Hand-over after the customer visit.

The customer runs indoor drone-flying courses and sells the craft to his pupils afterwards. He wants a small FPV quadcopter with 2.5 inch propellers and a guard ring round each, flown through video goggles. Volume is 3,000 a year.

What he needs:
- No more than 200 mm long or wide, antennas included.
- Flying weight with pack: aim for 214 g. The limit is 250 g, without the action camera named below. If price and the last grams clash, price wins.
- It flies on the packs he already stocks: 3S, 11.1 V, 650 mAh, 58 x 30 x 18 mm, 58 g, XT30 plug. He wants 3.6 minutes in the air per pack.
- At times it carries a 35 g action camera on top of the nose, in the camera's own strap-on holder. Full thrust must then still be twice the weight.
- A hand pushing a ring with 20 N must not bring it to the blades.
- 150 N pressed up under any one motor must leave nothing bent.
- The pilot's view is set anywhere from level to 40 degrees up with a hex key.
- Analogue 5.8 GHz video, also recorded on board. Set-up is by USB without opening the body.
- Pupils break guards and propellers. Both must change with hand tools and no soldering, and he sells both as spares in his own black and see-through red.
- Some pilots fit other boards, with holes on a 20 or 25.5 mm square.
- Dry halls and fair weather, up to 35 °C.

Cost aim: 95 euros to make, without the pack.

We are a small drone maker with the usual reach: printing, casting, moulding in plastics and rubber, sheet-metal work, turning, milling and routing, die cutting, board assembly, all common sheet including carbon, and the hobby trade's catalogues for motors and electronics.

**Design reasoning**

**What it must lift**

Pack, motors and video gear are mostly fixed by the catalogues: 58 g, 4 x 7.5 = 30 g, and about 22 g for camera, recorder and transmitter. With frame, guards, control board and screws I reach about 230 g, or 2.26 N. With the action camera it is 265 g, or 2.60 N, so full thrust must be 5.2 N, 1.3 N a rotor.

I take a bought 1106 outrunner, 3,800 rpm per volt, with the propeller screwed straight to its bell. That winding gives 60/(2π x 3,800) = 2.5 mN m per ampere: 15 mN m at its steady 6 A and 25 at its 10 A peak. I estimate that a three-blade propeller of 4 inch pitch gives 1.6 N at 32,000 rpm and 7 A, which is 17.5 mN m. Torque follows thrust, so hover at 0.57 N a rotor needs 6.2 mN m. Hover is easy; full throttle is for bursts only.

**Rotors beside the body, not above it**

The blades sweep 63.5 mm and each ring measures 74.6 mm over its lip. A square layout with the motors 78 mm apart both ways would be narrow, but the rings would then lie over the body. The rotors would have to climb above the deck, where the 30 mm wide pack blocks their air. I set the motors 106 mm apart across and 78 mm along. That leaves 31.4 mm between left and right rings for a nose 28.8 mm wide, and 3.4 mm between front and rear rings. The 200 mm limit would allow 125 mm across, but longer arms only add bending.

**An arm that takes 150 N**

Bolt-on arms could be changed singly, but they need overlaps and more screws. I make plate and arms in one piece, 3 mm thick. Outside the body, the worst section of an arm is 36 mm from the motor, where it is about 10 mm wide: 150 x 36 / (10 x 3²/6) = 360 MPa. Aluminium 6061-T6 yields near 275 MPa and is out. 7075-T6 yields near 500 MPa. At 2.5 mm thick the stress would be 518 MPa, so 3 mm stays.

Carbon laminate would do it too, at 36 x 1.55/2.81 = 20 g instead of 36 g, and would bring the craft to the 214 g aim. The sheet costs several times as much, though, and the brief puts price before the last grams. I choose 7075, routed, tumbled and anodised.

The top plate carries only pack and action camera, so 2 mm phenolic laminate is enough. It is cheap and light, and it does not screen the radio parts beneath it. The two camera plates are of the same laminate, 1.5 mm thick.

**Guards that give, but not to the blades**

One moulding for all four rings would need a large mould, and one knock would scrap the lot. Four equal guards come from one mould at 12,000 a year. Each hub is 3 mm thick and is clamped between arm and motor by the motor's own M2 x 8 screws: 3 mm of plate, 3 of hub, 2 of thread. The material is polycarbonate, for toughness. The bore stands about 2.6 mm off the blade tips, and the wall swells into a lip for stiffness. Between its skirts the ring is 6.5 mm deep, so that a hex key passes under it to the camera screws. I estimate that 20 N would push in a ring 7.5 mm deep by 1.6 mm. At 6.5 mm that grows to about 1.6 x 7.5/6.5 = 1.85 mm and leaves 0.7 mm to the blades, with 45 MPa at the spoke roots. If the give grew with the cube of the depth, it would be 2.5 mm and the ring would only just miss them, so a test must settle it.

The propellers are moulded too, since he sells them in his own red. I use dyed nylon 6, which flows into a 0.45 mm trailing edge and bends where a stiffer plastic would chip.

**Stack, camera and tail**

Flight controller and the four speed controllers share one 36 x 42 mm board, which saves a layer and its wiring. From the belly up there are plate, recorder, control board and transmitter, on four M2 x 25 screws at 20 mm square. Threaded spacers separate the levels, lock nuts hold the transmitter, and silicone grommets keep arm vibration from the gyro. The screws end 25 mm above the belly. With 25 mm standoffs the deck's underside is at 28 mm, so 3 mm stays free.

The same height suits a 19 mm camera. Its case swings in a 21 mm circle about a pivot 14 mm up, clear of both plates. Two screws with lock washers squeeze it between its side plates. A short 1.5 mm hex key reaches them under the front rings, whose lower edge there is at 16 mm. The key is 1.7 mm over its corners, so 16 - 14 - 0.9 = 1.1 mm is to spare; an edge at 15 mm would leave only 0.1 mm. Set at the same angle to its arm as the right one, the front left guard would hang a skirt down to 11.3 mm in front of its screw and block the key. The left guards therefore go on as mirror images of the right ones. The lens can swing from 35 degrees down to 54 up.

At the tail, one soft moulding grips the rear standoffs, the video antenna, the two receiver antenna tubes and the receiver, each with 0.2 mm of squeeze. It needs no glue and it bends in a crash. Its three slanted bores need loose pins in the mould, which the operator loads by hand. I accept that at 3,000 a year.

**Wires**

Three phase wires run along the top of each arm, away from the ground. They and the battery leads are soldered to the board. Recorder, transmitter and receiver plug in. A 220 µF capacitor is tied to a brace of the bottom plate behind the battery pads, and a second tie holds the battery leads to a lug on the tail moulding, so that a pull on the XT30 does not reach the solder. The USB socket stands upright under a window in the deck.

**Order of assembly**

Guards and motors go on first, then stack screws, recorder and capacitor. The control board drops over the capacitor's legs and is soldered while it lies open. Standoffs and tail moulding follow, then the battery leads, the transmitter, the camera cage and the plugs. The deck closes with eight screws. No wire is fast to it, and the XT30 plug passes its rear window, so the body opens without soldering. Propellers, pack and strap come last.

**Check against the brief**

- Size: met, 180.6 mm wide over the rings and about 172 mm from front ring to antenna tip.
- Weight: 250 g met at about 230 g; with the action camera on, the craft weighs 265 g. The 214 g aim is missed by 16 g, the price of the aluminium plate.
- Pack: met. It lies on a rubber pad under a strap, and the plug fits.
- Flight time: to be tested. I estimate 7 A in hover, so 0.8 x 0.65 Ah / 7 A = 4.5 minutes. With the action camera it drops to about 3.6, with nothing to spare.
- Thrust with camera: to be tested; 4 x 1.6 / 2.60 = 2.5 times the weight by estimate. With the camera 42 mm ahead, the front rotors carry 57% of the weight, which leaves about 2.2 times in level flight. The deck has no screw holes for the holder, so its strap must be tried on the nose.
- 20 N on a ring: to be tested.
- 150 N at a motor: the arm holds, at 360 MPa. The body inboard of it is cut by holes and windows and is to be tested.
- Camera tilt: met, level to 40 degrees, with a 1.5 mm hex key that has 1.1 mm to spare under either front ring.
- Video and recording: met by the bought units.
- USB: met, with the pack lifted off.
- Spares: propellers met, with two screws each. For a guard, the propeller and four motor screws come out and the motor passes between two spokes on its leads. Whether the leads have slack enough is to be tested. The guards' black is met. The propellers' dyed nylon lets light through but isn't clear, so the customer must say from a moulded sample whether it passes as see-through; if not, they need a clear plastic and thicker edges.
- Other boards: met, with both hole patterns in the bottom plate.
- 35 °C: to be tested. Motors and control board are cooled by the propellers' wash and would overheat under load in still air.
- Cost: not costed, so the 95 euros aren't shown; parts and work must be priced before release. The aluminium plate, phenolic upper plates, single control board, shared guard mould and catalogue motors serve it.

I accept that a bent arm scraps the whole bottom plate. Still open is full throttle, which asks 17.5 mN m of a motor rated for 15 steady: how long the motor and its bridge on the control board, both rated for 6 A steady, bear the 7 A at 35 °C must be measured, and the firmware must then hold bursts to that time. I also estimate that an arm rings near 240 Hz, which a rotor passes at 14,400 rpm on its way to hover, so the gyro signal needs checking there.

There is no fuse; pulling the XT30 is the cut-off. This I don't accept, as leads crushed in a crash can short the pack and set it alight: a fuse must go into the red lead close to the XT30, chosen by test to carry the 29 A of full throttle, 4 x 7 for the motors and about 1 for the electronics, to outlast bursts of 41 A when all four motors draw their 10 A peak, and to blow on a short. Only about 6 mm of lead is free between plug and lead tie, so its room there is still to be checked. The model below doesn't have this fuse yet, and can't be released without it.

design.py (build123d, millimetres) builds the pieces and their assembly, and ends with product, the parts list, where each made piece names the folder of its shop programs. Its other words: bodies: what moves as one, the first standing still; joins: how the copies of a body hold; joints: a tree, each at 0 in the pose drawn; holds_by: the pair that keeps a setting, or hand, or load; cables: drawn only; order: each copy with the way it comes from, and how far; show: about six seconds of the product at work; stands: false if it is held, hung or bolted down; in_place: wound, tied or threaded where it sits; yearly: how many are made in a year; spec: the ratings, loads, sizes and flows of such a product; drives: what moves each axis; tools: tool points with their payload; balances: it walks, flies, swims or balances. Part 1 of 2:

FILE: design.py
"""2.5 inch FPV quadcopter with bolt-on guard rings.

Craft frame: x to the right, y forward, z along the thrust, origin on the belly under the stack."""
import math

from build123d import *


# ---- Frame
MOTOR_X, MOTOR_Y = 53, 39
ARM_ANGLE = math.degrees(math.atan2(MOTOR_Y, MOTOR_X))
PLATE_T, PLATE_CHAMFER = 3, 0.3
TOP_T = 2
STANDOFF_D, STANDOFF_L = 3.5, 25
STANDOFF_THREAD, STANDOFF_DRILLED = 6.4, 8
TOP_Z = PLATE_T + STANDOFF_L
DECK_Z = TOP_Z + TOP_T
M2, M2_PITCH, M2_CORE, M2_CLEAR = 2, 0.4, 1.6, 2.2
BUTTON_L = 7  # top and propeller screws
STANDOFF_ROWS = [(12, 58.4), (10.7, 29), (10.7, -24.2), (10, -48.4)]
STACK_PITCH = 20
WHOOP_PITCH = 25.5  # spare pattern for 25.5 x 25.5 boards, straight and turned 45 degrees
WHOOP_R = WHOOP_PITCH / math.sqrt(2)
TAIL_STACK_Y = -31.3  # spare 20 x 20 pattern
M3_STACK_Y, M3_HOLE = 5.7, 3  # spare 20 x 20 pattern for M3
TAB_X, TAB_YS, TAB_L = 10.25, (34.6, 52.8), 3.56  # a push fit: the tabs' corners bear in the slots' round ends
TAB_SLOT_W, TAB_SLOT_L, TAB_SLOT_R = 1.7, 4, 0.55
TIE_SLOT_AT, TIE_SLOT_W, TIE_SLOT_L, TIE_SLOT_R = (9.3, -52.5), 3.6, 2.4, 0.9
MOTOR_PCD, MOTOR_PCD_WIDE, PAD_HOLE = 9, 11.5, 4.6
FAN_R, FAN_HALF_ANGLE = 13.7, 40
EYE_R = 2.5

# Corners are (x, y, radius). The pad's are measured from the motor, outward along the arm.
PAD_SIDE = [(-12.5, 3.8, 18), (-5.3, 7.4, 1.5), (1.3, 5.6, 4), (8.6, 11.1, 1.6)]
PAD_KITE = [(4.8, 0, 0.6), (7.3, -1.6, 1), (11.6, 0, 0.55), (7.3, 1.6, 1)]
PAD_WINDOW = [(6.7, 2.9, 0.8), (10.9, 1.8, 0.8), (9.7, 5.4, 4), (7.2, 8.1, 0.8)]
NOSE_EDGE = [(0, 61.5, 4), (8.4, 57.9, 1.2), (10.8, 60.8, 2), (14.2, 60.8, 2.3), (14.2, 51.2, 1), (13.2, 50, 1), (13.2, 17.6, 5.8)]
WAIST_EDGE = [(15.2, 5.9, 1.8), (15.2, EYE_R, 1.8), (WHOOP_R + EYE_R, EYE_R, EYE_R)]
TAIL_EDGE = [(17, -19.6, 7), (10.9, -27.2, 3), (10.9, -30.6, 1), (9.4, -32, 1.6), (9.4, -34.6, 1.6), (10.9, -36, 1), (10.9, -38.6, 1),
             (12.4, -40, 2), (12.4, -42.6, 2), (10.2, -44.6, 1.2), (12.3, -47, 2), (12.3, -55.9, 2.6), (6.2, -55.9, 2.6),
             (6.2, -47.5, 6), (4.6, -41.6, 3), (0, -37.3, 1)]
MIDDLE_WINDOWS = [  # right halves of the windows on the centre line, nose to tail
    [(0, 57.2, 1), (6.3, 54.6, 1), (6.3, 50.2, 1), (0, 46.9, 1)],
    [(0, 40.3, 1), (5.7, 37, 1), (5.7, 30.3, 1), (0, 27.2, 1)],
    [(0, 15, 1), (7, 19.6, 1), (7, 12.3, 1), (0, 5.6, 1)],
    [(0, 3.8, 0.8), (3.8, 0, 0.8), (0, -3.8, 0.8)],
    [(0, -5.6, 1), (7, -12.3, 1), (7, -16.2, 0.8), (2, -16.2, 0.8), (0, -14.9, 2.4)],
    [(0, -20.3, 2), (1.8, -19.4, 0.8), (7, -19.4, 1), (7, -23.8, 1.5), (0, -30.6, 1)]]
SIDE_WINDOWS = [
    [(9.2, 38.5, 1), (9.2, 48.7, 1), (1.2, 43.6, 1)],
    [(8.2, 20.2, 1), (8.2, 28.2, 1), (1.2, 24.2, 0.8)],
    [(8, -40.7, 1), (8, -27.2, 1), (1.2, -33.9, 0.8)]]

TOP_HALF_W = 12.4
TOP_EDGE = [(0, 45, 0), (7.8, 45, 3), (7.8, 57, 3), (10.4, 61, 2), (14.4, 61, 2.4), (14.4, 51, 3), (13.4, 49, 3), (13.4, 36, 3), (14, 33, 3),
            (14, 25, 3), (TOP_HALF_W, 21, 3), (TOP_HALF_W, -18, 3), (13.6, -21, 3), (13.6, -27, 3), (TOP_HALF_W, -30, 3), (TOP_HALF_W, -44, 3),
            (13, -46, 3), (13, -51.4, 3), (7, -51.4, 2.5), (4.5, -48, 2), (0, -48, 0)]
TOP_MIDDLE_WINDOWS = [
    [(0, 39, 1.2), (6.3, 35.6, 1.2), (6.3, 29.6, 1.2), (0, 26.2, 1.2)],
    [(0, 23.4, 0), (6.6, 23.4, 1.2), (6.6, 10, 1.2), (0, 6.2, 1.2)],  # passes a USB Micro-B plug, 10.6 x 8.5
    [(0, 3, 1.2), (6.3, -0.4, 1.2), (6.3, -12, 1.2), (0, -15.4, 1.2)],
    [(0, -34.5, 0), (4, -34.5, 1.2), (7.4, -44.6, 1.2), (0, -44.6, 0)]]

# ---- Guard; heights from the underside of its hub
HUB_R = 7.5
HUB_T = 3
RING_R, RING_WALL, RING_LIP_R = 33.9, 1.7, 37.3  # bore and wall at the skirt's foot
SKIRT_Z, RING_Z, RING_TOP = 8.3, 13, 19.5  # a hex key passes under the ring to the camera screws
FLARE_Z, LIP_W, LIP_T = 14.8, 1.8, 2  # the wall swells into a stiff lip
RING_LEAN = 0.35  # draft of the ring's bore up to the flare
SPOKES, SKIRT_W, SKIRT_RAMP, SKIRT_BLEND = 3, 21, 2.2, 1.5
SPOKE_T, SPOKE_DRAFT = 4.2, 0.6  # depth at the ring
SPOKE_ROOT = [(10.2, 6.3, 3), (7.7, HUB_T, 2), (6.5, HUB_T, 0)]  # radius, height, blend: the spokes' backs run down into the hub round the motor
SPOKE_SIDE = [(4.5, 4.1, 0), (8.4, 4.1, 4), (12.5, 3.25, 12), (23.7, 3.25, 1.2), (24.6, 7, 2.6), (31.3, 9.3, 2.5), (32.9, 10.3, 0), (35.2, 0, 0)]
SPOKE_SLOT = (9, 24.2, 3.2)  # from, to, width
FORK_WINDOW = [(25.6, 0, 20), (26, 5.7, 1.8), (33.3, 8.2, 2), (36, 0, 0)]
# 20 N on the lip: the bore keeps about 0.7 mm from the blades' tips, and the spokes' roots see 45 MPa at most.
GUARD_TURN = 135  # one spoke lies over a motor screw

# ---- Motor 1106, bought wound, insulated, shimmed and balanced; heights from the underside of its base
MOTOR_Z = PLATE_T + HUB_T
MOTOR_SCREW_L = PLATE_T + HUB_T + 2  # its tip stays 0.7 under the coils
BASE_D, BASE_T = 13.6, 2.2
SCALLOP_W, SCALLOP_AT = 4, 5.5
TUBE_D, TUBE_TOP, BEARING_D = 5.2, 9.8, 4
SHAFT_D, SHAFT_Z, SHAFT_L = 1.5, -1.2, 18.5
CLIP_D, CLIP_Z, CLIP_T = 2.9, -0.5, 0.4  # clip and shim
STATOR_D, STATOR_Z, STATOR_H, YOKE_R, TEETH = 11, 3.3, 6, 3.25, 9
TOOTH_W, SHOE_W, SHOE_AT = 1.1, 2.9, 4.85
END_TURN, LEAD_Z, LEAD_R, PHASE_D = 0.6, 1.2, 5, 1.1
BELL_D, BELL_Z, MAGNET_R = 14.5, 2.9, 5.7
CAP_Z, CAP_RIM, MOTOR_H, CAP_SEAT_D = 10.3, 11.7, 12.5, 9
VENTS, VENT_R, VENT_W, VENT_ANGLE = 6, 5.3, 1.7, 28
EDGE = 0.15  # broken edge of turned pieces

# ---- Propeller 2540, three blades; heights from the underside of its hub
PROP_D, PROP_PITCH, BLADES = 63.5, 101.6, 3
PROP_HUB_D, PROP_HUB_H, PROP_HUB_DRAFT = 9, 5, 1
PROP_BORE, PROP_LEAD_IN = 1.48, 0.3  # a push fit on the shaft centres it
PROP_SCREW_PITCH = 5  # T-mount: two M2 screws, 5 apart
BLADE_ROOT_R, BLADE_CAMBER = 0.4, 0.04  # root blend, camber as a part of the chord
BLADE_TAIL = 0.45  # a trailing edge that fills
BLADE_STEEPEST = 43  # the twist follows the pitch down to 0.55 of the radius
BLADE_ROOT_ANGLE, BLADE_ROOT_TWIST = 20, 4  # at the hub, and more for each mm outward: the root lies flat and low, in line with the blade's centre of mass
BLADE_ROWS = [  # radius, trailing y, leading y, leading z, thickness
    (3.7, -2, 1.9, 2.2, 1.8), (7.5, -2.3, 2.3, 3.2, 1.5), (11, -3.7, 3.2, 4.5, 1.2), (15, -4.6, 3.8, 4.7, 1.1),
    (20, -4.6, 3.8, 4.5, 1), (26, -3.8, 3.4, 4, 0.9), (29.5, -3.2, 2.6, 3.5, 0.8), (32, -2.8, 0.9, 2.6, 0.7)]

# Rotors: name, side, end, spin seen from above (1 anticlockwise), where a blade points
ROTORS = [("rear right", 1, -1, -1, 97), ("front right", 1, 1, 1, 59), ("front left", -1, 1, -1, 70), ("rear left", -1, -1, 1, 0)]

# ---- Stack
STACK_SCREW_L = 25
SPACER_AF, SPACER_H = 4, 3  # threaded: the lowest clamps its screw to the plate, the next the recorder, the top one sets the grommet
RECORDER_W, MODULE_T = 29, 1
RECORDER_Z = PLATE_T + SPACER_H
RECORDER_SOCKET = (-3, 13.3, 8, 4.4, 2.4)  # x, y, width, depth, height
GROMMET_D, GROMMET_NECK, GROMMET_H, GROMMET_SQUEEZE = 4.5, 3, 6, 0.3  # height as fitted, squeeze of each flange
GROMMET_Z = RECORDER_Z + MODULE_T + SPACER_H
BOARD_W, BOARD_L, BOARD_T, BOARD_R = 36, 42, 1.6, 2
BOARD_Z = GROMMET_Z + (GROMMET_H - BOARD_T) / 2
BOARD_TOP = BOARD_Z + BOARD_T
PHASE_PAD_X, PHASE_PAD_YS = 17, (7, 11.1, 15.2)
POWER_PAD_X, POWER_PAD_Y = 2.5, -15.3
CAPACITOR_HOLE_X, CAPACITOR_HOLE_Y, CAPACITOR_PITCH = 6.5, -19.4, 2.5
USB_AT = (0.5, 18.3)  # upright Micro-B socket, reached through the top plate with the pack lifted off
SH_SIZE, SH_MOUTH, SH_MATED, SH_PITCH = (6, 2.9, 4.25), (5, 1.9, 3), 6.3, 1  # JST SH, four ways, top entry
SH_PLACES = {"recorder": (-8.1, 18.7, 0), "transmitter": (15.7, 0, -90), "receiver": (-8.1, -18.7, 180)}  # x, y, turn
VTX_W, VTX_Z = 27, GROMMET_Z + GROMMET_H + SPACER_H
VTX_SOCKET_Y, VTX_SOCKET = -11.5, (2, 1.25)  # U.FL: diameter, height
UFL_PLUG, UFL_MATED = (2.5, 1.9, 3.6), 2.4  # diameter, height, reach of its crimp; 3.15 across corners
RECEIVER_SIZE = (3.5, 15, 10)  # it stands on edge
CAPACITOR_D, CAPACITOR_L = 6.3, 11
BRACE_AT, BRACE_ANGLE, BRACE_W = (3.4, -30.3), 45, 3.7  # where the cable tie crosses the tail's brace
CAPACITOR_OFFSET = (-1, -1)  # along and across the brace
TIE_W, TIE_T, TIE_HEAD = 2.5, 0.9, (3.8, 3.6, 3)

# ---- Camera, micro size, 19 mm between its plates
CAMERA_W, CAMERA_DEPTH = 19, 9
CAMERA_THREAD = 4  # brass inserts
LENS_D, LENS_NECK_D, LENS_COLLAR_D, LENS_REACH = 12, 9.5, 14, 16
LENS_THREAD = (8, 0.5, 4)  # M8 x 0.5 lens mount: diameter, pitch, length
PIVOT_Y = 42.5
PIVOT_Z = 14
CAMERA_TILT, CAMERA_TILT_MAX = 15, 40  # as set, and the most that is flown
CAMERA_SWING = (-35, 54)  # until the lens meets the bottom plate or the top plate
CAMERA_SOCKET = (-2.2, 5.4, 4.5, 3)  # x, width, length, height
CHEEK_T, CHEEK_FROM, CHEEK_TO, CHEEK_WAIST = 1.5, 31.6, 55.8, 3.5
LOCK_WASHER = (4.4, 2.1, 0.5)  # DIN 127 for M2, pressed flat
CHEEK_MIDDLE, CHEEK_SLOT, CHEEK_SLOT_PITCH = PLATE_T + STANDOFF_L / 2, (11, 3.5), 14
CHEEK_RELIEF = 1.2  # cutter relief beside each tab
CHEEK_PROUD = 0.04  # each shoulder stands proud of the standoffs, so that the plates clamp the cage

# ---- Tail
GRIP = 0.2  # the soft mount's bores and bay are this much smaller than what they hold
MOUNT_FRONT, MOUNT_WEB, SLEEVE_D = -45.2, 3.2, 6.4
AERIAL_ROOT, AERIAL_RISE, AERIAL_BOSS = (0, MOUNT_FRONT, 15.5), 40, (7, 14, 1.5)  # boss: diameter, length, crown
COAX_D, AERIAL_L = 1.8, 66
AERIAL_STEM = (3.5, 1.5, 13.5)  # diameter, from, to: the mount grips this, and its bore passes the U.FL plug
AERIAL_BORE = AERIAL_STEM[0] - GRIP
AERIAL_SLEEVE, AERIAL_CAP = (3.2, 34, 50), (5.2, 47, 59)  # diameter, from, to
WHIP_ROOT, WHIP_SWEEP, WHIP_RISE = (7.5, -51.6, 15.5), 35, 30
WHIP_D, WHIP_BORE, WHIP_L, WHIP_SOCKET = 3, 1.8, 43, (5.4, 6, 5)  # socket: diameter, length, root
WHIP_CAP = (4.4, 14, 1.5)  # diameter, length, crown
WHIP_WIRE_HOLE, WHIP_WIRE_BEND = 2, 3
BAY_X, BAY_WALL, BAY_SLOT, BAY_WINDOW = -8.3, 1.2, 1.6, 4  # the receiver's bay, shut by the top plate
RECEIVER_Y, RECEIVER_Z = MOUNT_FRONT + BAY_WALL + RECEIVER_SIZE[1] / 2, TOP_Z - RECEIVER_SIZE[2] - 0.2

# ---- Supply
MAT_SIZE, MAT_Y, MAT_CORNER, MAT_SLOT, MAT_SLOT_Y = (22, 35, 3), -4.5, 3, (12, 11), 8  # non-slip pad, clear of screw heads and USB plug
PACK_SIZE, PACK_R = (30, 58, 18), 2.5  # 3S 650 mAh
PACK_Z = DECK_Z + MAT_SIZE[2]
STRAP_Y, STRAP_W, STRAP_T = -5, 13.5, 1
BUCKLE_SIZE, BUCKLE_WIRE, BUCKLE_X, BUCKLE_Z, STRAP_TAIL = (7.6, 16.4), 1.8, -21.6, 35, -31
XT30_W, XT30_T, XT30_PITCH, XT30_PLUG_L, XT30_SOCKET_L, XT30_NOSE = 10.2, 5.2, 5, 10, 5, 6  # Amass XT30U
XT30_Y, XT30_Z, POWER_WIRE_D, POWER_BEND = -41.8, 35.5, 2.2, 7.5
RELIEF_Z, RELIEF_PLAY = 25.8, 0.3  # a tie holds the battery leads to a lug on the tail mount
RELIEF_HALF_W, RELIEF_FACE = POWER_PAD_X + POWER_WIRE_D / 2, XT30_Y - POWER_WIRE_D / 2
BALANCE_SIZE, BALANCE_PITCH, BALANCE_AT = (12.3, 5.7, 7.5), 2.5, (0, -33.5, 33.5)  # JST XH, four ways

POSE = Pos(0, 0, MOTOR_Y + RING_LIP_R) * Rot(-90, 0, 0)
UP = (Align.CENTER, Align.CENTER, Align.MIN)
DOWN = (Align.CENTER, Align.CENTER, Align.MAX)


def polar(r, degrees):
    return r * math.cos(math.radians(degrees)), r * math.sin(math.radians(degrees))


def outline(corners):
    """The face within a closed run of corners (x, y, radius)."""
    spots, runs = [Vector(x, y) for x, y, _ in corners], []
    for k, (spot, corner) in enumerate(zip(spots, corners)):
        back, on = (spots[k - 1] - spot).normalized(), (spots[(k + 1) % len(spots)] - spot).normalized()
        half, r = math.radians(back.get_angle(on)) / 2, corner[2]
        if r:
            reach = r / math.tan(half)
            runs.append((spot + back * reach, spot + (back + on).normalized() * (r / math.sin(half) - r), spot + on * reach))
        elif half < math.pi / 2 - 1e-6:
            runs.append((spot,))
    edges = []
    for run, following in zip(runs, runs[1:] + runs[:1]):
        if len(run) == 3:
            edges.append(Edge.make_three_point_arc(*run))
        if (following[0] - run[-1]).length > 1e-6:
            edges.append(Edge.make_line(run[-1], following[0]))
    face = Face(Wire(edges))
    return face if face.normal_at().Z > 0 else -face


def flipped(corners, sx=-1, sy=1):
    return [(sx * x, sy * y, r) for x, y, r in corners]


def both_sides(half):
    """A right half, from the centre line to the centre line, closed by its mirror image."""
    return half + flipped(half[-2:0:-1])


def about_x(half):
    return half + flipped([c for c in half[::-1] if c[1]], 1, -1)


def pairs(spots):
    return [(side * x, y) for x, y in spots for side in (1, -1)]


def on_arm(corners):
    c, s = polar(1, ARM_ANGLE)
    return [(MOTOR_X + u * c - v * s, MOTOR_Y + u * s + v * c, r) for u, v, r in corners]


def turned(profile):
    """The half section (radius, z) of a round piece, in the XZ plane."""
    return Plane.XZ * outline([(*p, 0)[:3] for p in profile])


STANDOFFS = pairs(STANDOFF_ROWS)
STACK = pairs([(STACK_PITCH / 2, STACK_PITCH / 2), (STACK_PITCH / 2, -STACK_PITCH / 2)])
SPARE_HOLES = pairs([(WHOOP_PITCH / 2, WHOOP_PITCH / 2), (WHOOP_PITCH / 2, -WHOOP_PITCH / 2), (WHOOP_R, 0)]) + [(0, WHOOP_R), (0, -WHOOP_R)]
SPARE_HOLES += [(x, TAIL_STACK_Y + y) for x, y in STACK]
M3_HOLES = [(x, M3_STACK_Y + y) for x, y in STACK]
TAB_SLOTS = pairs([(TAB_X, y) for y in TAB_YS])
MOTOR_SCREWS = [polar(MOTOR_PCD / 2, 45 + 90 * k) for k in range(4)]
PROP_SCREWS = [(0, PROP_SCREW_PITCH / 2), (0, -PROP_SCREW_PITCH / 2)]
ARMS = [Pos(sx * MOTOR_X, sy * MOTOR_Y) * Rot(0, 0, math.degrees(math.atan2(sy * MOTOR_Y, sx * MOTOR_X))) for _, sx, sy, _, _ in ROTORS]


def make_bottom_plate():
    arm = on_arm(PAD_SIDE + [(FAN_R / math.cos(math.radians(FAN_HALF_ANGLE)), 0, FAN_R)] + flipped(PAD_SIDE[::-1], 1, -1))
    edge = NOSE_EDGE + arm + WAIST_EDGE + flipped((arm + WAIST_EDGE)[::-1], 1, -1) + TAIL_EDGE
    with BuildPart() as plate:
        extrude(outline(both_sides(edge)), PLATE_T)
        chamfer(plate.faces().sort_by(Axis.Z)[0].edges(), PLATE_CHAMFER)
        with BuildSketch():
            add([outline(both_sides(half)) for half in MIDDLE_WINDOWS])
            add([outline(flipped(window, side)) for window in SIDE_WINDOWS for side in (1, -1)])
            with Locations(*TAB_SLOTS):
                RectangleRounded(TAB_SLOT_W, TAB_SLOT_L, TAB_SLOT_R)
            with Locations(*pairs([TIE_SLOT_AT])):
                RectangleRounded(TIE_SLOT_W, TIE_SLOT_L, TIE_SLOT_R)
            with Locations(*STANDOFFS, *STACK, *SPARE_HOLES):
                Circle(M2_CLEAR / 2)
            with Locations(*M3_HOLES):
                Circle(M3_HOLE / 2)
            with Locations(*ARMS):
                Circle(PAD_HOLE / 2)
                add([outline(PAD_KITE), outline(PAD_WINDOW), outline(flipped(PAD_WINDOW, 1, -1))])
                with PolarLocations((MOTOR_PCD + MOTOR_PCD_WIDE) / 4, 4, 45):
                    SlotCenterToCenter((MOTOR_PCD_WIDE - MOTOR_PCD) / 2, M2_CLEAR)
        extrude(amount=PLATE_T, mode=Mode.SUBTRACT)
    return plate.part


def make_top_plate():
    with BuildPart() as plate:
        extrude(outline(both_sides(TOP_EDGE)), TOP_T)
        chamfer(plate.faces().sort_by(Axis.Z)[-1].edges(), PLATE_CHAMFER)
        with BuildSketch():
            add([outline(both_sides(half)) for half in TOP_MIDDLE_WINDOWS])
            with Locations(*TAB_SLOTS):
                RectangleRounded(TAB_SLOT_W, TAB_SLOT_L, TAB_SLOT_R)
            with Locations(*STANDOFFS):
                Circle(M2_CLEAR / 2)
        extrude(amount=TOP_T, mode=Mode.SUBTRACT)
    return plate.part


def make_camera_plate():
    """Lies flat: its x is the craft's y, its y the craft's z."""
    def long_edge(z, out, tab):
        corners = []
        for y in TAB_YS:
            near, far, sunk = y - TAB_L / 2, y + TAB_L / 2, z - out * CHEEK_RELIEF
            corners += [(near - CHEEK_RELIEF, z, 0), (near - CHEEK_RELIEF, sunk, CHEEK_RELIEF / 2), (near, sunk, CHEEK_RELIEF / 2),
                        (near, z + out * tab, 0.5), (far, z + out * tab, 0.5),
                        (far, sunk, CHEEK_RELIEF / 2), (far + CHEEK_RELIEF, sunk, CHEEK_RELIEF / 2), (far + CHEEK_RELIEF, z, 0)]
        return [(CHEEK_FROM, z - 2 * out * CHEEK_RELIEF, 2), (corners[3][0], z - out * CHEEK_RELIEF / 2, 0.6), *corners[3:-3],
                (corners[-4][0], z - out * CHEEK_RELIEF / 2, 0.6), (CHEEK_TO, z - 2 * out * CHEEK_RELIEF, 2)]
    lower, upper = long_edge(PLATE_T - CHEEK_PROUD, -1, PLATE_T - 0.3), long_edge(TOP_Z + CHEEK_PROUD, 1, TOP_T - 0.2)
    with BuildPart() as cheek:
        extrude(outline(lower + [(CHEEK_TO - CHEEK_WAIST, CHEEK_MIDDLE, 12)] + upper[::-1] + [(CHEEK_FROM + CHEEK_WAIST, CHEEK_MIDDLE, 12)]), CHEEK_T)
        with BuildSketch():
            with Locations((PIVOT_Y, PIVOT_Z)):
                Circle(M2_CLEAR / 2)
            with Locations((PIVOT_Y, CHEEK_MIDDLE)):
                with GridLocations(0, CHEEK_SLOT_PITCH, 1, 2):
                    SlotOverall(*CHEEK_SLOT)
        extrude(amount=CHEEK_T, mode=Mode.SUBTRACT)
    return cheek.part


def drilled(d, z, depth, way):
    """Profile points of a drill's hole from the axis outward, 140 degree point."""
    return [(0, z + way * (depth + d / 2 * math.tan(math.radians(20)))), (d / 2, z + way * depth)]


def make_standoff():
    r = STANDOFF_D / 2
    end = drilled(M2_CORE, 0, STANDOFF_DRILLED, 1) + [(M2_CORE / 2, STANDOFF_THREAD), (M2 / 2, STANDOFF_THREAD), (M2 / 2, 0), (r - EDGE, 0), (r, EDGE)]
    with BuildPart() as standoff:
        revolve(turned(end + [(x, STANDOFF_L - z) for x, z in end[::-1]]), Axis.Z)
    return standoff.part


def ring_wall(r, knee_z, top):
    """One face of the guard's ring in section, from the skirt up: a drafted line, then the flare."""
    foot, knee = Vector(r, SKIRT_Z), Vector(r + RING_LEAN * (knee_z - SKIRT_Z) / (FLARE_Z - SKIRT_Z), knee_z)
    return [Edge.make_line(foot, knee), Edge.make_tangent_arc(knee, knee - foot, top)]


def ring_bore():
    return ring_wall(RING_R, FLARE_Z, (RING_LIP_R - LIP_W, RING_TOP))


def make_guard():
    inner, outer = ring_bore(), ring_wall(RING_R + RING_WALL, RING_Z - 0.5, (RING_LIP_R, RING_TOP - LIP_T))
    spoke_end, foot = RING_R + RING_WALL / 2, SKIRT_W / 2
    with BuildPart(mode=Mode.PRIVATE) as gaps:  # the skirt stays only at the forks, and ramps up to the ring
        with Locations((0, 0, RING_Z)):
            Cylinder(RING_LIP_R, RING_Z, align=DOWN)
        skirt = outline(both_sides([(0, 0, 0), (foot, 0, 0), (foot, SKIRT_Z, 0), (foot + SKIRT_RAMP, RING_Z, SKIRT_BLEND), (foot + 2 * SKIRT_RAMP, RING_Z, 0),
                                    (foot + 2 * SKIRT_RAMP, RING_TOP, 0), (0, RING_TOP, 0)]))
        for k in range(SPOKES):
            extrude(Rot(0, 0, 360 / SPOKES * k) * (Plane.YZ.offset(2 * HUB_R) * skirt), RING_LIP_R, mode=Mode.SUBTRACT)
    with BuildPart(mode=Mode.PRIVATE) as spokes:  # cut from a shallow cone
        with BuildSketch():
            with PolarLocations(0, SPOKES):
                add(outline(about_x(SPOKE_SIDE)))
                add(outline(about_x(FORK_WINDOW)), mode=Mode.SUBTRACT)
            with PolarLocations((SPOKE_SLOT[0] + SPOKE_SLOT[1]) / 2, SPOKES):
                SlotOverall(SPOKE_SLOT[1] - SPOKE_SLOT[0], SPOKE_SLOT[2], mode=Mode.SUBTRACT)
            Circle(HUB_R - 1.2)
        extrude(amount=FLARE_Z)
        draft(spokes.faces().filter_by(Plane.XY, reverse=True), Plane.XY.offset(SKIRT_Z), SPOKE_DRAFT)
        revolve(turned([(SPOKE_ROOT[-1][0], 0), (HUB_R, 0), (RING_R, SKIRT_Z), (spoke_end, SKIRT_Z), (spoke_end, SKIRT_Z + SPOKE_T), *SPOKE_ROOT]), Axis.Z, mode=Mode.INTERSECT)
    with BuildPart() as guard:
        # Flared ring
        with BuildSketch(Plane.XZ):
            with BuildLine():
                add(inner + outer)
                Line(inner[0] @ 0, outer[0] @ 0)
                Polyline(inner[1] @ 1, (RING_LIP_R, RING_TOP), outer[1] @ 1)
            make_face()
        revolve(axis=Axis.Z)
        add(gaps.part, mode=Mode.SUBTRACT)
        # Spokes and hub
        add(spokes.part)
        with BuildSketch():
            Circle(HUB_R)
            Circle(PAD_HOLE / 2, mode=Mode.SUBTRACT)
            with PolarLocations(MOTOR_PCD / 2, 4):
                Circle(M2_CLEAR / 2, mode=Mode.SUBTRACT)
        extrude(amount=HUB_T)
    return guard.part


def blade_line(row, spin, lift):
    """Control points of a blade's aerofoil from trailing to leading edge: lift 1 its back, -1 its face, 0 its camber line."""
    r, y0, y1, z1, thick = row
    steepest = min(BLADE_STEEPEST, BLADE_ROOT_ANGLE + BLADE_ROOT_TWIST * (r - BLADE_ROWS[0][0]))
    angle = min(math.atan(PROP_PITCH / (2 * math.pi * r)), math.radians(steepest))
    width, upright = y1 - y0, 1 / math.cos(angle)
    camber = BLADE_CAMBER * width * upright
    shape = [(0, 0, BLADE_TAIL / 2), (0.3, 1.1, 0.42 * thick), (0.65, 1.9, 0.65 * thick), (1, 0, 0.5 * thick), (1, 0, 0)]  # along the chord, camber, half thickness
    return [Vector(r, spin * (y0 + t * width), z1 - (1 - t) * width * math.tan(angle) + (bow * camber + lift * half) * upright) for t, bow, half in shape]


def propeller(spin):
    sections = []
    for row in BLADE_ROWS:
        back, face = blade_line(row, spin, 1), blade_line(row, spin, -1)
        sections.append(Face(Wire([Edge.make_bezier(*back), Edge.make_bezier(*face[::-1]), Edge.make_line(face[0], back[0])])))
    bore, hub = PROP_BORE / 2, PROP_HUB_D / 2
    with BuildPart() as prop:
        for k in range(BLADES):
            loft([section.rotate(Axis.Z, 360 / BLADES * k) for section in sections])
        Cylinder(PROP_D / 2, 4 * PROP_HUB_H, rotation=(0, 0, 60), mode=Mode.INTERSECT)
        Cone(hub, hub - PROP_HUB_H * math.tan(math.radians(PROP_HUB_DRAFT)), PROP_HUB_H, rotation=(0, 0, 60), align=UP)
        fillet(prop.faces().filter_by(GeomType.CONE).edges().filter_by(GeomType.BSPLINE), BLADE_ROOT_R)
        revolve(turned([(0, 0), (bore + PROP_LEAD_IN / 2, 0), (bore, PROP_LEAD_IN), (bore, PROP_HUB_H), (0, PROP_HUB_H)]), Axis.Z, mode=Mode.SUBTRACT)
        with Locations(*[(x, y, PROP_HUB_H) for x, y in PROP_SCREWS]):
            Hole(M2_CLEAR / 2)
    return prop.part


def make_propeller_ccw():
    return propeller(1)


def make_propeller_cw():
    return propeller(-1)


def make_motor_base():
    """Flange and bearing tube; the bearings inside are left undrawn."""
    bore, seat = SHAFT_D / 2 + 0.05, BEARING_D / 2
    with BuildPart() as base:
        revolve(turned([(bore, 0), (seat - EDGE, 0), (seat, EDGE), (seat + EDGE, 0), (BASE_D / 2 - EDGE, 0), (BASE_D / 2, EDGE), (BASE_D / 2, BASE_T - EDGE),
                        (BASE_D / 2 - EDGE, BASE_T), (TUBE_D / 2, BASE_T), (TUBE_D / 2, TUBE_TOP), (bore, TUBE_TOP)]), Axis.Z)
        with BuildSketch():
            with PolarLocations(SCALLOP_AT + SCALLOP_W / 2, 4):
                SlotCenterToCenter(SCALLOP_W, SCALLOP_W)  # air inlets; the leads leave through the inner one
            with Locations(*MOTOR_SCREWS):
                Circle(M2 / 2)
        extrude(amount=BASE_T, mode=Mode.SUBTRACT)
    return base.part


def make_motor_winding():
    """The stator with its nine coils and three phase ends."""
    middle, low = STATOR_Z + STATOR_H / 2, STATOR_Z - END_TURN
    with BuildPart() as coil:
        for r in (YOKE_R + 0.05, SHOE_AT - 0.05):
            with BuildSketch(Plane.YZ.offset(r)):
                with Locations((0, middle)):
                    RectangleRounded(2 * r * math.tan(math.pi / TEETH) - 0.15, STATOR_H + 2 * END_TURN, END_TURN)
        loft()
    with BuildPart() as stator:
        with BuildSketch(Plane.XY.offset(STATOR_Z)):
            Circle(YOKE_R)
            with PolarLocations(0, TEETH, 180):
                Rectangle(SHOE_AT, TOOTH_W, align=(Align.MIN, Align.CENTER))
            with PolarLocations(SHOE_AT, TEETH, 180):
                Rectangle(STATOR_D / 2, SHOE_W, align=(Align.MIN, Align.CENTER))
            Circle(STATOR_D / 2, mode=Mode.INTERSECT)
            Circle(TUBE_D / 2, mode=Mode.SUBTRACT)
        extrude(amount=STATOR_H)
        with PolarLocations(0, TEETH, 180):
            add(coil.part)
        with Locations(*[(0.6 - LEAD_R, k * PHASE_D, LEAD_Z - 0.3) for k in (-1, 0, 1)]):
            Cylinder(0.3, low - LEAD_Z + 1, align=UP)
    return stator.part


def make_motor_bell():
    """Spoked cap, flux ring and magnets."""
    r, bore = BELL_D / 2, SHAFT_D / 2
    with BuildPart() as bell:
        revolve(turned([(bore, CAP_Z), (r - 0.5, CAP_Z), (r - 0.5, STATOR_Z + STATOR_H), (MAGNET_R, STATOR_Z + STATOR_H), (MAGNET_R, STATOR_Z), (r - 0.5, STATOR_Z),
                        (r - 0.5, BELL_Z), (r, BELL_Z), (r, CAP_RIM), (CAP_SEAT_D / 2, MOTOR_H), (bore, MOTOR_H)]), Axis.Z)
        with BuildSketch(Plane.XY.offset(CAP_Z)):
            with BuildLine(mode=Mode.PRIVATE) as vent:
                CenterArc((0, 0), VENT_R, -VENT_ANGLE / 2, VENT_ANGLE)
            with PolarLocations(0, VENTS):
                SlotArc(vent.wire(), VENT_W)
            with Locations(*PROP_SCREWS):
                Circle(M2 / 2)
        extrude(amount=MOTOR_H - CAP_Z, mode=Mode.SUBTRACT)
    return bell.part


def make_motor_shaft():
    """With its clip and shim."""
    r, top = SHAFT_D / 2, SHAFT_Z + SHAFT_L
    with BuildPart() as shaft:
        revolve(turned([(0, SHAFT_Z), (r - EDGE, SHAFT_Z), (r, SHAFT_Z + EDGE), (r, CLIP_Z), (CLIP_D / 2, CLIP_Z), (CLIP_D / 2, CLIP_Z + CLIP_T),
                        (r, CLIP_Z + CLIP_T), (r, top - EDGE), (r - EDGE, top), (0, top)]), Axis.Z)
    return shaft.part


def tube(outside, bore, length):
    with BuildPart() as ring:
        with BuildSketch():
            Circle(outside / 2)
            Circle(bore / 2, mode=Mode.SUBTRACT)
        extrude(amount=length)
    return ring.part


def screw(length, head, height, key, socket):
    with BuildPart() as part:
        revolve(turned([(0, -length), (0.76, -length), (M2 / 2, 0.24 - length), (M2 / 2, 0), *head, (0, height)]), Axis.Z)
        with BuildSketch(Plane.XY.offset(height)):
            RegularPolygon(key / 2, 6, major_radius=False)
        extrude(amount=-socket, mode=Mode.SUBTRACT)
    return part.part


def make_cap_screw(length):
    """ISO 4762 M2"""
    return screw(length, [(1.9, 0), (1.9, 1.8), (1.72, 2)], 2, 1.5, 1.1)


def make_button_screw(length):
    """M2, button head after ISO 7380"""
    return screw(length, [(1.75, 0), (1.75, 1.2, 0.95)], 1.2, 1.3, 0.8)


def make_stack_nut():
    """ISO 10511 M2"""
    with BuildPart() as nut:
        with BuildSketch():
            RegularPolygon(2, 6, major_radius=False)
            Circle(M2 / 2, mode=Mode.SUBTRACT)
        extrude(amount=1.6)
        revolve(turned([(M2 / 2, 1.6), (1.9, 1.6), (1.6, 2.2), (M2 / 2, 2.2)]), Axis.Z)
    return nut.part


def make_lock_washer():
    with BuildPart() as washer:
        add(tube(*LOCK_WASHER))
        Box(LOCK_WASHER[0], 0.2, 3 * LOCK_WASHER[2], align=(Align.MIN, Align.CENTER, Align.CENTER), mode=Mode.SUBTRACT)
    return washer.part


def make_stack_spacer():
    with BuildPart() as spacer:
        with BuildSketch():
            RegularPolygon(SPACER_AF / 2, 6, major_radius=False)
            Circle(M2 / 2, mode=Mode.SUBTRACT)
        extrude(amount=SPACER_H)
    return spacer.part


def make_grommet():
    """At its free height."""
    r, neck, flange = GROMMET_D / 2, GROMMET_NECK / 2, (GROMMET_H - BOARD_T) / 2
    half = [(M2 / 2 + 0.02, -GROMMET_SQUEEZE), (r, -GROMMET_SQUEEZE, 0.6), (r, flange), (neck, flange)]
    with BuildPart() as grommet:
        revolve(turned(half + [(p[0], GROMMET_H - p[1], *p[2:]) for p in half[::-1]]), Axis.Z)
    return grommet.part


def stack_board(width, length, corner, hole, thickness):
    with BuildPart() as board:
        with BuildSketch():
            RectangleRounded(width, length, corner)
            with Locations(*STACK):
                Circle(hole / 2, mode=Mode.SUBTRACT)
        extrude(amount=thickness)
    return board.part


def make_control_board():
    return stack_board(BOARD_W, BOARD_L, BOARD_R, GROMMET_NECK, BOARD_T)


def make_recorder():
    bare = stack_board(RECORDER_W, RECORDER_W, 2, M2_CLEAR, MODULE_T)
    with BuildPart() as recorder:
        add(bare)
        for x, y, w, l, h in [(0, -2, 12, 12, 1.3), (10.6, 0, 6, 11, 1.8), (-10.6, 0, 5, 9, 1), (4.6, 12, 5, 4, 1.6)]:  # processor, card slot, memory, camera socket
            with Locations((x, y, MODULE_T)):
                Box(w, l, h, align=UP)
        with Locations(*[(0.3 + 2 * k, -13, 0) for k in range(4)]):  # service pads
            Cylinder(0.75, 0.1, align=DOWN)
    return recorder.part


def socket(width, depth, height):
    """A small wire-to-board socket with its plug, the wires leaving toward +y."""
    with BuildPart() as housing:
        Box(width, depth, height, align=UP)
        with Locations((0, depth / 2, height)):
            Box(width - 2, depth, 0.8, mode=Mode.SUBTRACT)
    return housing.part


def make_recorder_socket():
    return socket(*RECORDER_SOCKET[2:])


def make_camera_socket():
    return socket(*CAMERA_SOCKET[1:])


def make_video_transmitter():
    bare = stack_board(VTX_W, VTX_W, 2, M2_CLEAR, MODULE_T)
    with BuildPart() as vtx:
        add(bare)
        with Locations((0, 0, MODULE_T)):
            Box(14, 15, 2, align=UP)  # screening can
            with Locations((0, VTX_SOCKET_Y)):
                Cylinder(VTX_SOCKET[0] / 2, VTX_SOCKET[1], align=UP)
            with Locations((-10.5, 0)):
                Box(3, 4, 1.6, align=UP)  # channel button
    return vtx.part


def sh_tongue(length):
    """The plug's nose, downward from z = 0. Two ribs on one side key it."""
    width, depth, _ = SH_MOUTH
    with BuildPart() as tongue:
        with BuildSketch():
            Rectangle(width, depth)
            with Locations((0, depth / 2)):
                Rectangle(width - 1.4, 0.8, mode=Mode.SUBTRACT)
        extrude(amount=-length)
    return tongue.part


def make_lead_socket():
    mouth = sh_tongue(SH_MOUTH[2])
    with BuildPart() as housing:
        Box(*SH_SIZE, align=UP)
        with Locations((0, 0, SH_SIZE[2])):
            add(mouth, mode=Mode.SUBTRACT)
    return housing.part


def make_lead_plug():
    nose = sh_tongue(SH_MOUTH[2] - 0.1)
    with BuildPart() as plug:
        with Locations((0, 0, SH_SIZE[2])):
            Box(SH_MOUTH[0], SH_SIZE[1] - 0.1, SH_MATED - SH_SIZE[2], align=UP)
            add(nose)
    return plug.part


def make_antenna_plug():
    """U.FL, right-angled; z = 0 is the transmitter's top."""
    d, height, reach = UFL_PLUG
    with BuildPart() as plug:
        with Locations((0, 0, UFL_MATED)):
            Cylinder(d / 2, height, align=DOWN)
            Box(COAX_D + 0.1, reach, height - 0.05, align=(Align.CENTER, Align.MAX, Align.MAX))
        Cylinder(VTX_SOCKET[0] / 2, VTX_SOCKET[1], align=UP, mode=Mode.SUBTRACT)
    return plug.part


def make_receiver():
    with BuildPart() as receiver:
        Box(*RECEIVER_SIZE, align=UP)
        fillet(receiver.edges().filter_by(Axis.Y), 1)
    return receiver.part


def make_capacitor():
    r, end = CAPACITOR_D / 2, CAPACITOR_L / 2
    with BuildPart() as can:
        revolve(turned([(0, -end), (r, -end, 0.5), (r, end - 2.4), (r - 0.35, end - 1.9), (r, end - 1.4), (r, end, 0.5), (0, end)]), Axis.Z)
    return can.part


def make_cable_tie():
    """Round the brace and the capacitor: x along the brace, z = 0 the belly."""
    half, r, across = BRACE_W / 2, CAPACITOR_D / 2, CAPACITOR_OFFSET[1]

    def loop(t):
        top = PLATE_T + CAPACITOR_D + t
        return Plane.YZ * outline([(-half - 0.4 * t - 0.4, -t, t + 0.1), (half + t, -t, t + 0.1), (across + r + t, PLATE_T + 1, 2 + t), (across + r + t, top, r + t),
                                   (across - r - t, top, r + t), (across - r - t, PLATE_T - 0.2 - 0.2 * t, 2 + t)])
    with BuildPart() as tie:
        extrude(loop(TIE_T), TIE_W / 2, both=True)
        with Locations((0, half + TIE_HEAD[1] / 2 - 0.3, -0.05)):
            Box(*TIE_HEAD, align=DOWN)
        extrude(loop(0), TIE_W, both=True, mode=Mode.SUBTRACT)
    return tie.part


def make_lead_tie():
    """Round the tail mount's lug and both battery leads."""
    back, front = MOUNT_FRONT - MOUNT_WEB, XT30_Y + POWER_WIRE_D / 2

    def loop(t):
        return outline(both_sides([(0, back - t, 0), (RELIEF_HALF_W + t, back - t, t), (RELIEF_HALF_W + t, front + t, POWER_WIRE_D / 2 + t), (0, front + t, 0)]))
    with BuildPart() as tie:
        extrude(loop(TIE_T), TIE_W / 2, both=True)
        with Locations((0, front)):
            Box(*TIE_HEAD[1:], TIE_HEAD[0], align=(Align.CENTER, Align.MIN, Align.CENTER))
        extrude(loop(0), TIE_W, both=True, mode=Mode.SUBTRACT)
    return tie.part


def make_camera():
    """Case about its pivot; it looks along +z."""
    with BuildPart() as camera:
        Box(CAMERA_W, CAMERA_W, CAMERA_DEPTH)
        fillet(camera.edges().filter_by(Axis.Z), 2)
        chamfer(camera.faces().sort_by(Axis.Z)[-1].edges(), 1)
        with Locations((0, 0, CAMERA_DEPTH / 2)):
            Hole(LENS_THREAD[0] / 2, LENS_THREAD[2] + 1)
        for side in (1, -1):
            with Locations(Plane(origin=(side * CAMERA_W / 2, 0, 0), z_dir=(side, 0, 0))):
                Hole(M2 / 2, CAMERA_THREAD)
    return camera.part


def make_camera_lens():
    r, neck, collar, foot = LENS_D / 2, LENS_NECK_D / 2, LENS_COLLAR_D / 2, CAMERA_DEPTH / 2
    thread, back = LENS_THREAD[0] / 2, foot - LENS_THREAD[2]
    with BuildPart() as lens:
        revolve(turned([(0, back), (thread, back), (thread, foot), (collar, foot), (collar, foot + 2, 0.4), (neck, foot + 2), (neck, LENS_REACH - 6.5), (r, LENS_REACH - 5.5, 0.5),
                        (r, LENS_REACH, 0.6), (r - 1.2, LENS_REACH), (r - 1.6, LENS_REACH - 0.9), (2, LENS_REACH - 0.1, 6), (0, LENS_REACH - 0.1)]), Axis.Z)
    return lens.part


def aimed(root, sweep, rise):
    """A place whose z axis points sweep degrees from +x toward the tail and rise degrees up."""
    return Pos(*root) * Rot(0, 0, -sweep) * Rot(0, 90 - rise, 0)


AERIAL = aimed(AERIAL_ROOT, 90, AERIAL_RISE)
WHIPS = [aimed((side * WHIP_ROOT[0], *WHIP_ROOT[1:]), 90 - side * (90 - WHIP_SWEEP), WHIP_RISE) for side in (1, -1)]
WIRE_WAYS = [Pos((whip * Pos(0, 0, -WHIP_WIRE_BEND)).position) * Rot(-90, 0, 0) * Pos(0, 0, -WHIP_WIRE_HOLE / 2) for whip in WHIPS]


def make_tail_mount():
    x, y = STANDOFF_ROWS[-1]
    back, front = MOUNT_FRONT - MOUNT_WEB, MOUNT_FRONT
    thick, long, _ = RECEIVER_SIZE
    with BuildPart() as mount:
        # Antenna bosses
        with Locations(AERIAL * Pos(0, 0, -3)):
            Cylinder(AERIAL_BOSS[0] / 2, AERIAL_BOSS[1] + 3, align=UP)
        fillet(mount.edges().filter_by(GeomType.CIRCLE).sort_by(Axis.Z)[-1], AERIAL_BOSS[2])
        with Locations(*[whip * Pos(0, 0, -WHIP_SOCKET[2]) for whip in WHIPS]):
            Cylinder(WHIP_SOCKET[0] / 2, WHIP_SOCKET[1] + WHIP_SOCKET[2], align=UP)
        split(bisect_by=Plane.XZ.offset(1 - front), keep=Keep.TOP)
        # Web and sleeves
        with BuildSketch(Plane.XY.offset(PLATE_T)):
            add(outline(both_sides([(0, front, 0), (x, front, 0), (x, y - 2.8, 0), (x - 5.5, back, 3), (0, back, 0)])))
            with Locations((x, y), (-x, y)):
                Circle(SLEEVE_D / 2)
        extrude(amount=STANDOFF_L)
        # Lug for the battery leads, between two notches for the tie
        with BuildSketch(Plane.YZ):
            low = RELIEF_Z - TIE_W
            add(outline([(front, low - (RELIEF_FACE - front), 0), (RELIEF_FACE, low, 0), (RELIEF_FACE, TOP_Z, 0), (front, TOP_Z, 0)]))
        extrude(amount=RELIEF_HALF_W, both=True)
        with BuildSketch(Plane.XY.offset(TOP_Z)):
            with Locations(*pairs([(RELIEF_HALF_W + (TIE_T + RELIEF_PLAY) / 2, back)])):
                Rectangle(TIE_T + RELIEF_PLAY, 3 * MOUNT_WEB)
        extrude(amount=RELIEF_Z - TIE_W / 2 - RELIEF_PLAY - TOP_Z, mode=Mode.SUBTRACT)
        # Receiver's bay: a slot in front for its lead, a window in the floor for its antenna wires
        with BuildSketch(Plane.XY.offset(TOP_Z)):
            with Locations((BAY_X, RECEIVER_Y - BAY_WALL / 2)):
                RectangleRounded(thick - GRIP + 2 * BAY_WALL, long + 3 * BAY_WALL, 1)
        extrude(amount=RECEIVER_Z - BAY_WALL - TOP_Z)
        with Locations((BAY_X, RECEIVER_Y, RECEIVER_Z)):
            Box(thick - GRIP, long, STANDOFF_L, align=UP, mode=Mode.SUBTRACT)
            Box(BAY_SLOT, long, STANDOFF_L, align=(Align.CENTER, Align.MIN, Align.MIN), mode=Mode.SUBTRACT)
            with Locations((0, BAY_WINDOW - long / 2)):
                Box(thick - GRIP, BAY_WINDOW, BAY_WALL, align=DOWN, mode=Mode.SUBTRACT)
        # Bores
        with Locations((x, y, PLATE_T), (-x, y, PLATE_T)):
            Cylinder((STANDOFF_D - GRIP) / 2, STANDOFF_L, align=UP, mode=Mode.SUBTRACT)
        with Locations(AERIAL):
            Cylinder(AERIAL_BORE / 2, 2 * AERIAL_BOSS[1] + 2, mode=Mode.SUBTRACT)
        with Locations(*WHIPS):
            Cylinder((WHIP_D - GRIP) / 2, WHIP_SOCKET[1] + 1, align=UP, mode=Mode.SUBTRACT)
            Cylinder(WHIP_BORE / 2, WHIP_WIRE_BEND, align=DOWN, mode=Mode.SUBTRACT)
        with Locations(*WIRE_WAYS):  # for the receiver's antenna wires
            Cylinder(WHIP_WIRE_HOLE / 2, 8, align=UP, mode=Mode.SUBTRACT)
    return mount.part


def make_video_antenna():
    """Sleeve dipole on stiff coax, with a moulded stem."""
    (d, start, end), (stem, foot, neck), coax = AERIAL_SLEEVE, AERIAL_STEM, COAX_D / 2
    with BuildPart() as antenna:
        revolve(turned([(0, 0), (coax, 0), (stem / 2, foot), (stem / 2, neck), (coax, neck), (coax, start), (d / 2, start + 1.5), (d / 2, end), (0.6, end),
                        (0.6, AERIAL_L, 0.4), (0, AERIAL_L)]), Axis.Z)
    return antenna.part


def make_antenna_sleeve():
    d, start, end = AERIAL_CAP
    r, step = AERIAL_SLEEVE[0] / 2, AERIAL_SLEEVE[2]
    with BuildPart() as sleeve:
        revolve(turned([(r, start), (r + 0.4, start), (d / 2, start + 2, 3), (d / 2, end - 4, 6), (1.2, end), (0.6, end), (0.6, step), (r, step)]), Axis.Z)
    return sleeve.part


def make_antenna_tube():
    return tube(WHIP_D, WHIP_BORE, WHIP_L)


def make_tube_cap():
    d, length, crown = WHIP_CAP
    with BuildPart() as cap:
        revolve(turned([(0, 0), (WHIP_D / 2, 0), (WHIP_D / 2, crown - length), (d / 2, crown - length), (d / 2, crown, 1.8), (0, crown)]), Axis.Z)
    return cap.part


def make_battery_pad():
    with BuildPart() as pad:
        with BuildSketch():
            RectangleRounded(*MAT_SIZE[:2], MAT_CORNER)
            with GridLocations(0, 2 * MAT_SLOT_Y, 1, 2):
                SlotOverall(*MAT_SLOT, rotation=90, mode=Mode.SUBTRACT)
        extrude(amount=MAT_SIZE[2])
    return pad.part


def make_battery():
    with BuildPart() as pack:
        Box(*PACK_SIZE, align=UP)
        fillet(pack.edges().filter_by(Axis.Y), PACK_R)
        chamfer(pack.faces().filter_by(Axis.Y).edges(), 0.8)
    return pack.part


def make_balance_plug():
    with BuildPart() as plug:
        Box(*BALANCE_SIZE, align=UP)
        with GridLocations(BALANCE_PITCH, 0, 4, 1):
            Box(1, 1, BALANCE_SIZE[2] - 2, align=UP, mode=Mode.SUBTRACT)
    return plug.part


def make_battery_strap():
    """Drawn tight round the top plate and the pack, with the eye for the buckle and the free end."""
    half, top, eye = PACK_SIZE[0] / 2, PACK_Z + PACK_SIZE[2], BUCKLE_X + BUCKLE_SIZE[0] / 2

    def loop(t):
        return outline(both_sides([(0, TOP_Z - t, 0), (TOP_HALF_W + 0.3 + 0.5 * t, TOP_Z - t, 0.3 + t), (half + t, PACK_Z + 0.5 - 0.3 * t, 2 + t),
                                   (half + t, top + t, PACK_R + t), (0, top + t, 0)]))
    with BuildPart() as strap:
        with BuildSketch(Plane.XZ):
            add(loop(STRAP_T))
            with Locations((eye, BUCKLE_Z)):
                Circle(BUCKLE_WIRE / 2 + STRAP_T + 0.2)
            with Locations((eye, BUCKLE_Z + BUCKLE_WIRE / 2 + 0.05)):
                Rectangle(eye - STRAP_TAIL, STRAP_T, align=(Align.MAX, Align.MIN))
            with Locations((eye, BUCKLE_Z)):
                Circle(BUCKLE_WIRE / 2, mode=Mode.SUBTRACT)
            add(loop(0), mode=Mode.SUBTRACT)
        extrude(amount=STRAP_W / 2, both=True)
    return strap.part


def make_strap_buckle():
    w, l = BUCKLE_SIZE
    path = outline([(w / 2, -l / 2, 1.4), (w / 2, l / 2, 1.4), (-w / 2, l / 2, 1.4), (-w / 2, -l / 2, 1.4)]).outer_wire()
    with BuildPart() as buckle:
        with BuildSketch(Plane(path @ 0, z_dir=path % 0)):
            Circle(BUCKLE_WIRE / 2)
        sweep(path=path)
    return buckle.part


def xt30_section(less):
    """One side round, one square: it only goes in one way."""
    w, t = XT30_W / 2 - less, XT30_T / 2 - less
    return outline([(w, -t, 0.5), (w, t, 0.5), (-w, t, t - 0.2), (-w, -t, t - 0.2)])

def make_xt30_plug():
    with BuildPart() as plug:
        extrude(xt30_section(0), XT30_PLUG_L)
        extrude(Pos(0, 0, XT30_PLUG_L) * xt30_section(0.6), -XT30_NOSE, mode=Mode.SUBTRACT)
        with Locations((XT30_PITCH / 2, 0), (-XT30_PITCH / 2, 0)):
            Cylinder(1, XT30_PLUG_L - 1, align=UP)
            Cylinder(1.3, 2, align=DOWN)
    return plug.part


def make_xt30_socket():
    with BuildPart() as housing:
        extrude(xt30_section(0), XT30_SOCKET_L)
        extrude(xt30_section(0.6), 0.2 - XT30_NOSE)
        with Locations((XT30_PITCH / 2, 0), (-XT30_PITCH / 2, 0)):
            Cylinder(1, XT30_NOSE, align=DOWN, mode=Mode.SUBTRACT)
            with Locations((0, 0, XT30_SOCKET_L)):
                Cylinder(1.3, 2, align=UP)
    return housing.part


# ---- Places, in the craft's frame
MOTORS = [arm * Pos(0, 0, MOTOR_Z) for arm in ARMS]
BELLS = [Pos(sx * MOTOR_X, sy * MOTOR_Y, MOTOR_Z) * Rot(0, 0, blade) for _, sx, sy, _, blade in ROTORS]
GUARDS = [arm * Pos(0, 0, PLATE_T) * Rot(0, 0, -sx * sy * GUARD_TURN) for arm, (_, sx, sy, _, _) in zip(ARMS, ROTORS)]  # mirrored, so that no skirt hides a camera screw
SPACER_ZS = (PLATE_T, RECORDER_Z + MODULE_T, GROMMET_Z + GROMMET_H)
CAMERA = Pos(0, PIVOT_Y, PIVOT_Z) * Rot(CAMERA_TILT - 90, 0, 0)
PIVOTS = [Pos(side * (TAB_X + CHEEK_T / 2), PIVOT_Y, PIVOT_Z) * Rot(0, side * 90, 0) for side in (1, -1)]
BRACE = Pos(*BRACE_AT) * Rot(0, 0, BRACE_ANGLE)
CAPACITOR = BRACE * Pos(*CAPACITOR_OFFSET, PLATE_T + CAPACITOR_D / 2) * Rot(0, 90, 0)
LEAD_SOCKETS = {unit: Pos(x, y, BOARD_TOP) * Rot(0, 0, turn) for unit, (x, y, turn) in SH_PLACES.items()}
ANTENNA_PLUG = Pos(0, VTX_SOCKET_Y, VTX_Z + MODULE_T)
FROM_BELOW = Rot(180, 0, 0)

if __name__ == "__main__":
    guard, standoff, cheek, spacer, grommet, nut = make_guard(), make_standoff(), make_camera_plate(), make_stack_spacer(), make_grommet(), make_stack_nut()
    base, winding, bell, shaft = make_motor_base(), make_motor_winding(), make_motor_bell(), make_motor_shaft()
    ccw, cw, lead_socket, lead_plug = make_propeller_ccw(), make_propeller_cw(), make_lead_socket(), make_lead_plug()
    button, motor_screw = make_button_screw(BUTTON_L), make_button_screw(MOTOR_SCREW_L)
    body_screw, stack_screw, camera_screw = make_cap_screw(8), make_cap_screw(STACK_SCREW_L), make_cap_screw(5)
    whip, whip_cap, lock_washer = make_antenna_tube(), make_tube_cap(), make_lock_washer()
    assembly = Compound(children=[
        POSE * make_bottom_plate(),  # Bottom plate-1
        POSE * Pos(0, 0, TOP_Z) * make_top_plate(),  # Top plate-1
        *[POSE * Pos(x, y, PLATE_T) * standoff for x, y in STANDOFFS],  # Standoff
        *[POSE * Pos(x, y) * FROM_BELOW * body_screw for x, y in STANDOFFS],  # Body screw
        *[POSE * Pos(x, y, DECK_Z) * button for x, y in STANDOFFS],  # Top screw
        *[POSE * place * guard for place in GUARDS],  # Guard
        *[POSE * arm * Pos(x, y) * FROM_BELOW * motor_screw for arm in ARMS for x, y in MOTOR_SCREWS],  # Motor screw
        *[POSE * place * base for place in MOTORS],  # Motor base
        *[POSE * place * winding for place in MOTORS],  # Motor winding
        *[POSE * place * shaft for place in BELLS],  # Motor shaft
        *[POSE * place * bell for place in BELLS],  # Motor bell
        *[POSE * place * Pos(0, 0, MOTOR_H) * cw for place in BELLS[0::2]],  # Propeller CW
        *[POSE * place * Pos(0, 0, MOTOR_H) * ccw for place in BELLS[1::2]],  # Propeller CCW
        *[POSE * place * Pos(x, y, MOTOR_H + PROP_HUB_H) * button for place in BELLS for x, y in PROP_SCREWS],  # Propeller screw
        *[POSE * Pos(x, y) * FROM_BELOW * stack_screw for x, y in STACK],  # Stack screw
        *[POSE * Pos(x, y, z) * spacer for z in SPACER_ZS for x, y in STACK],  # Stack spacer
        POSE * Pos(0, 0, RECORDER_Z) * make_recorder(),  # Recorder-1
        POSE * Pos(*RECORDER_SOCKET[:2], RECORDER_Z + MODULE_T) * make_recorder_socket(),  # Recorder socket-1
        *[POSE * Pos(x, y, GROMMET_Z) * grommet for x, y in STACK],  # Grommet
        POSE * Pos(0, 0, BOARD_Z) * make_control_board(),  # Control board-1
        *[POSE * place * lead_socket for place in LEAD_SOCKETS.values()],  # Lead socket
        *[POSE * place * lead_plug for place in LEAD_SOCKETS.values()],  # Lead plug
        POSE * Pos(0, 0, VTX_Z) * make_video_transmitter(),  # Video transmitter-1
        *[POSE * Pos(x, y, VTX_Z + MODULE_T) * nut for x, y in STACK],  # Stack nut
        POSE * CAPACITOR * make_capacitor(),  # Capacitor-1
        POSE * BRACE * make_cable_tie(),  # Cable tie-1
        *[POSE * Plane.YZ.offset(side * TAB_X - CHEEK_T / 2).location * cheek for side in (1, -1)],  # Camera plate
        POSE * CAMERA * make_camera(),  # Camera-1
        POSE * CAMERA * make_camera_lens(),  # Camera lens-1
        POSE * CAMERA * Pos(CAMERA_SOCKET[0], -CAMERA_SOCKET[3] / 2, -(CAMERA_DEPTH + CAMERA_SOCKET[2]) / 2) * Rot(-90, 0, 0) * make_camera_socket(),  # Camera socket-1
        *[POSE * place * lock_washer for place in PIVOTS],  # Lock washer
        *[POSE * place * Pos(0, 0, LOCK_WASHER[2]) * camera_screw for place in PIVOTS],  # Camera screw
        POSE * make_tail_mount(),  # Tail mount-1
        POSE * Pos(0, 0, RELIEF_Z) * make_lead_tie(),  # Lead tie-1
        POSE * AERIAL * make_video_antenna(),  # Video antenna-1
        POSE * ANTENNA_PLUG * make_antenna_plug(),  # Antenna plug-1
        POSE * AERIAL * make_antenna_sleeve(),  # Antenna sleeve-1
        *[POSE * place * whip for place in WHIPS],  # Antenna tube
        *[POSE * place * Pos(0, 0, WHIP_L) * whip_cap for place in WHIPS],  # Tube cap
        POSE * Pos(BAY_X, RECEIVER_Y, RECEIVER_Z) * make_receiver(),  # Receiver-1
        POSE * Pos(0, MAT_Y, DECK_Z) * make_battery_pad(),  # Battery pad-1
        POSE * Pos(0, 0, PACK_Z) * make_battery(),  # Battery-1
        POSE * Pos(*BALANCE_AT) * make_balance_plug(),  # Balance plug-1
        POSE * Pos(0, STRAP_Y) * make_battery_strap(),  # Battery strap-1
        POSE * Pos(BUCKLE_X, STRAP_Y, BUCKLE_Z) * make_strap_buckle(),  # Strap buckle-1
        POSE * Pos(0, XT30_Y, XT30_Z) * make_xt30_plug(),  # XT30 plug-1
        POSE * Pos(0, XT30_Y, XT30_Z + XT30_PLUG_L) * make_xt30_socket(),  # XT30 socket-1
    ])


def at(*spot, on=Location()):
    """A point of the craft, or of the place "on" in it, as the craft stands."""
    return [round(v, 3) for v in (POSE * on * Pos(*spot)).position]


def way(*direction, on=Location()):
    ends = [(POSE * on * Pos(*spot)).position for spot in ((0, 0, 0), direction)]
    return [round(v, 4) for v in (ends[1] - ends[0]).normalized()]


def via(spot, direction, on=Location(), body="frame"):
    return [body, at(*spot, on=on), way(*direction, on=on)]


def cable(d, colour, *through):
    return {"d": d, "finish": f"{colour} rubber", "through": list(through)}


def copies(name, count, group=0):
    return [f"{name}-{group * count + k + 1}" for k in range(count)]


def put(names, *direction, travel=30, on=Location()):
    return {"put": [names] if isinstance(names, str) else names, "from": way(*direction, on=on), "travel": travel}


def propeller_of(n):
    return f"Propeller {'CCW' if ROTORS[n][3] > 0 else 'CW'}-{n // 2 + 1}"


def motor_copies(n):
    return [f"Motor {part}-{n + 1}" for part in ("base", "winding", "shaft", "bell")]


def rotor_copies(n):
    return [*motor_copies(n)[2:], propeller_of(n), *copies("Propeller screw", 2, n)]
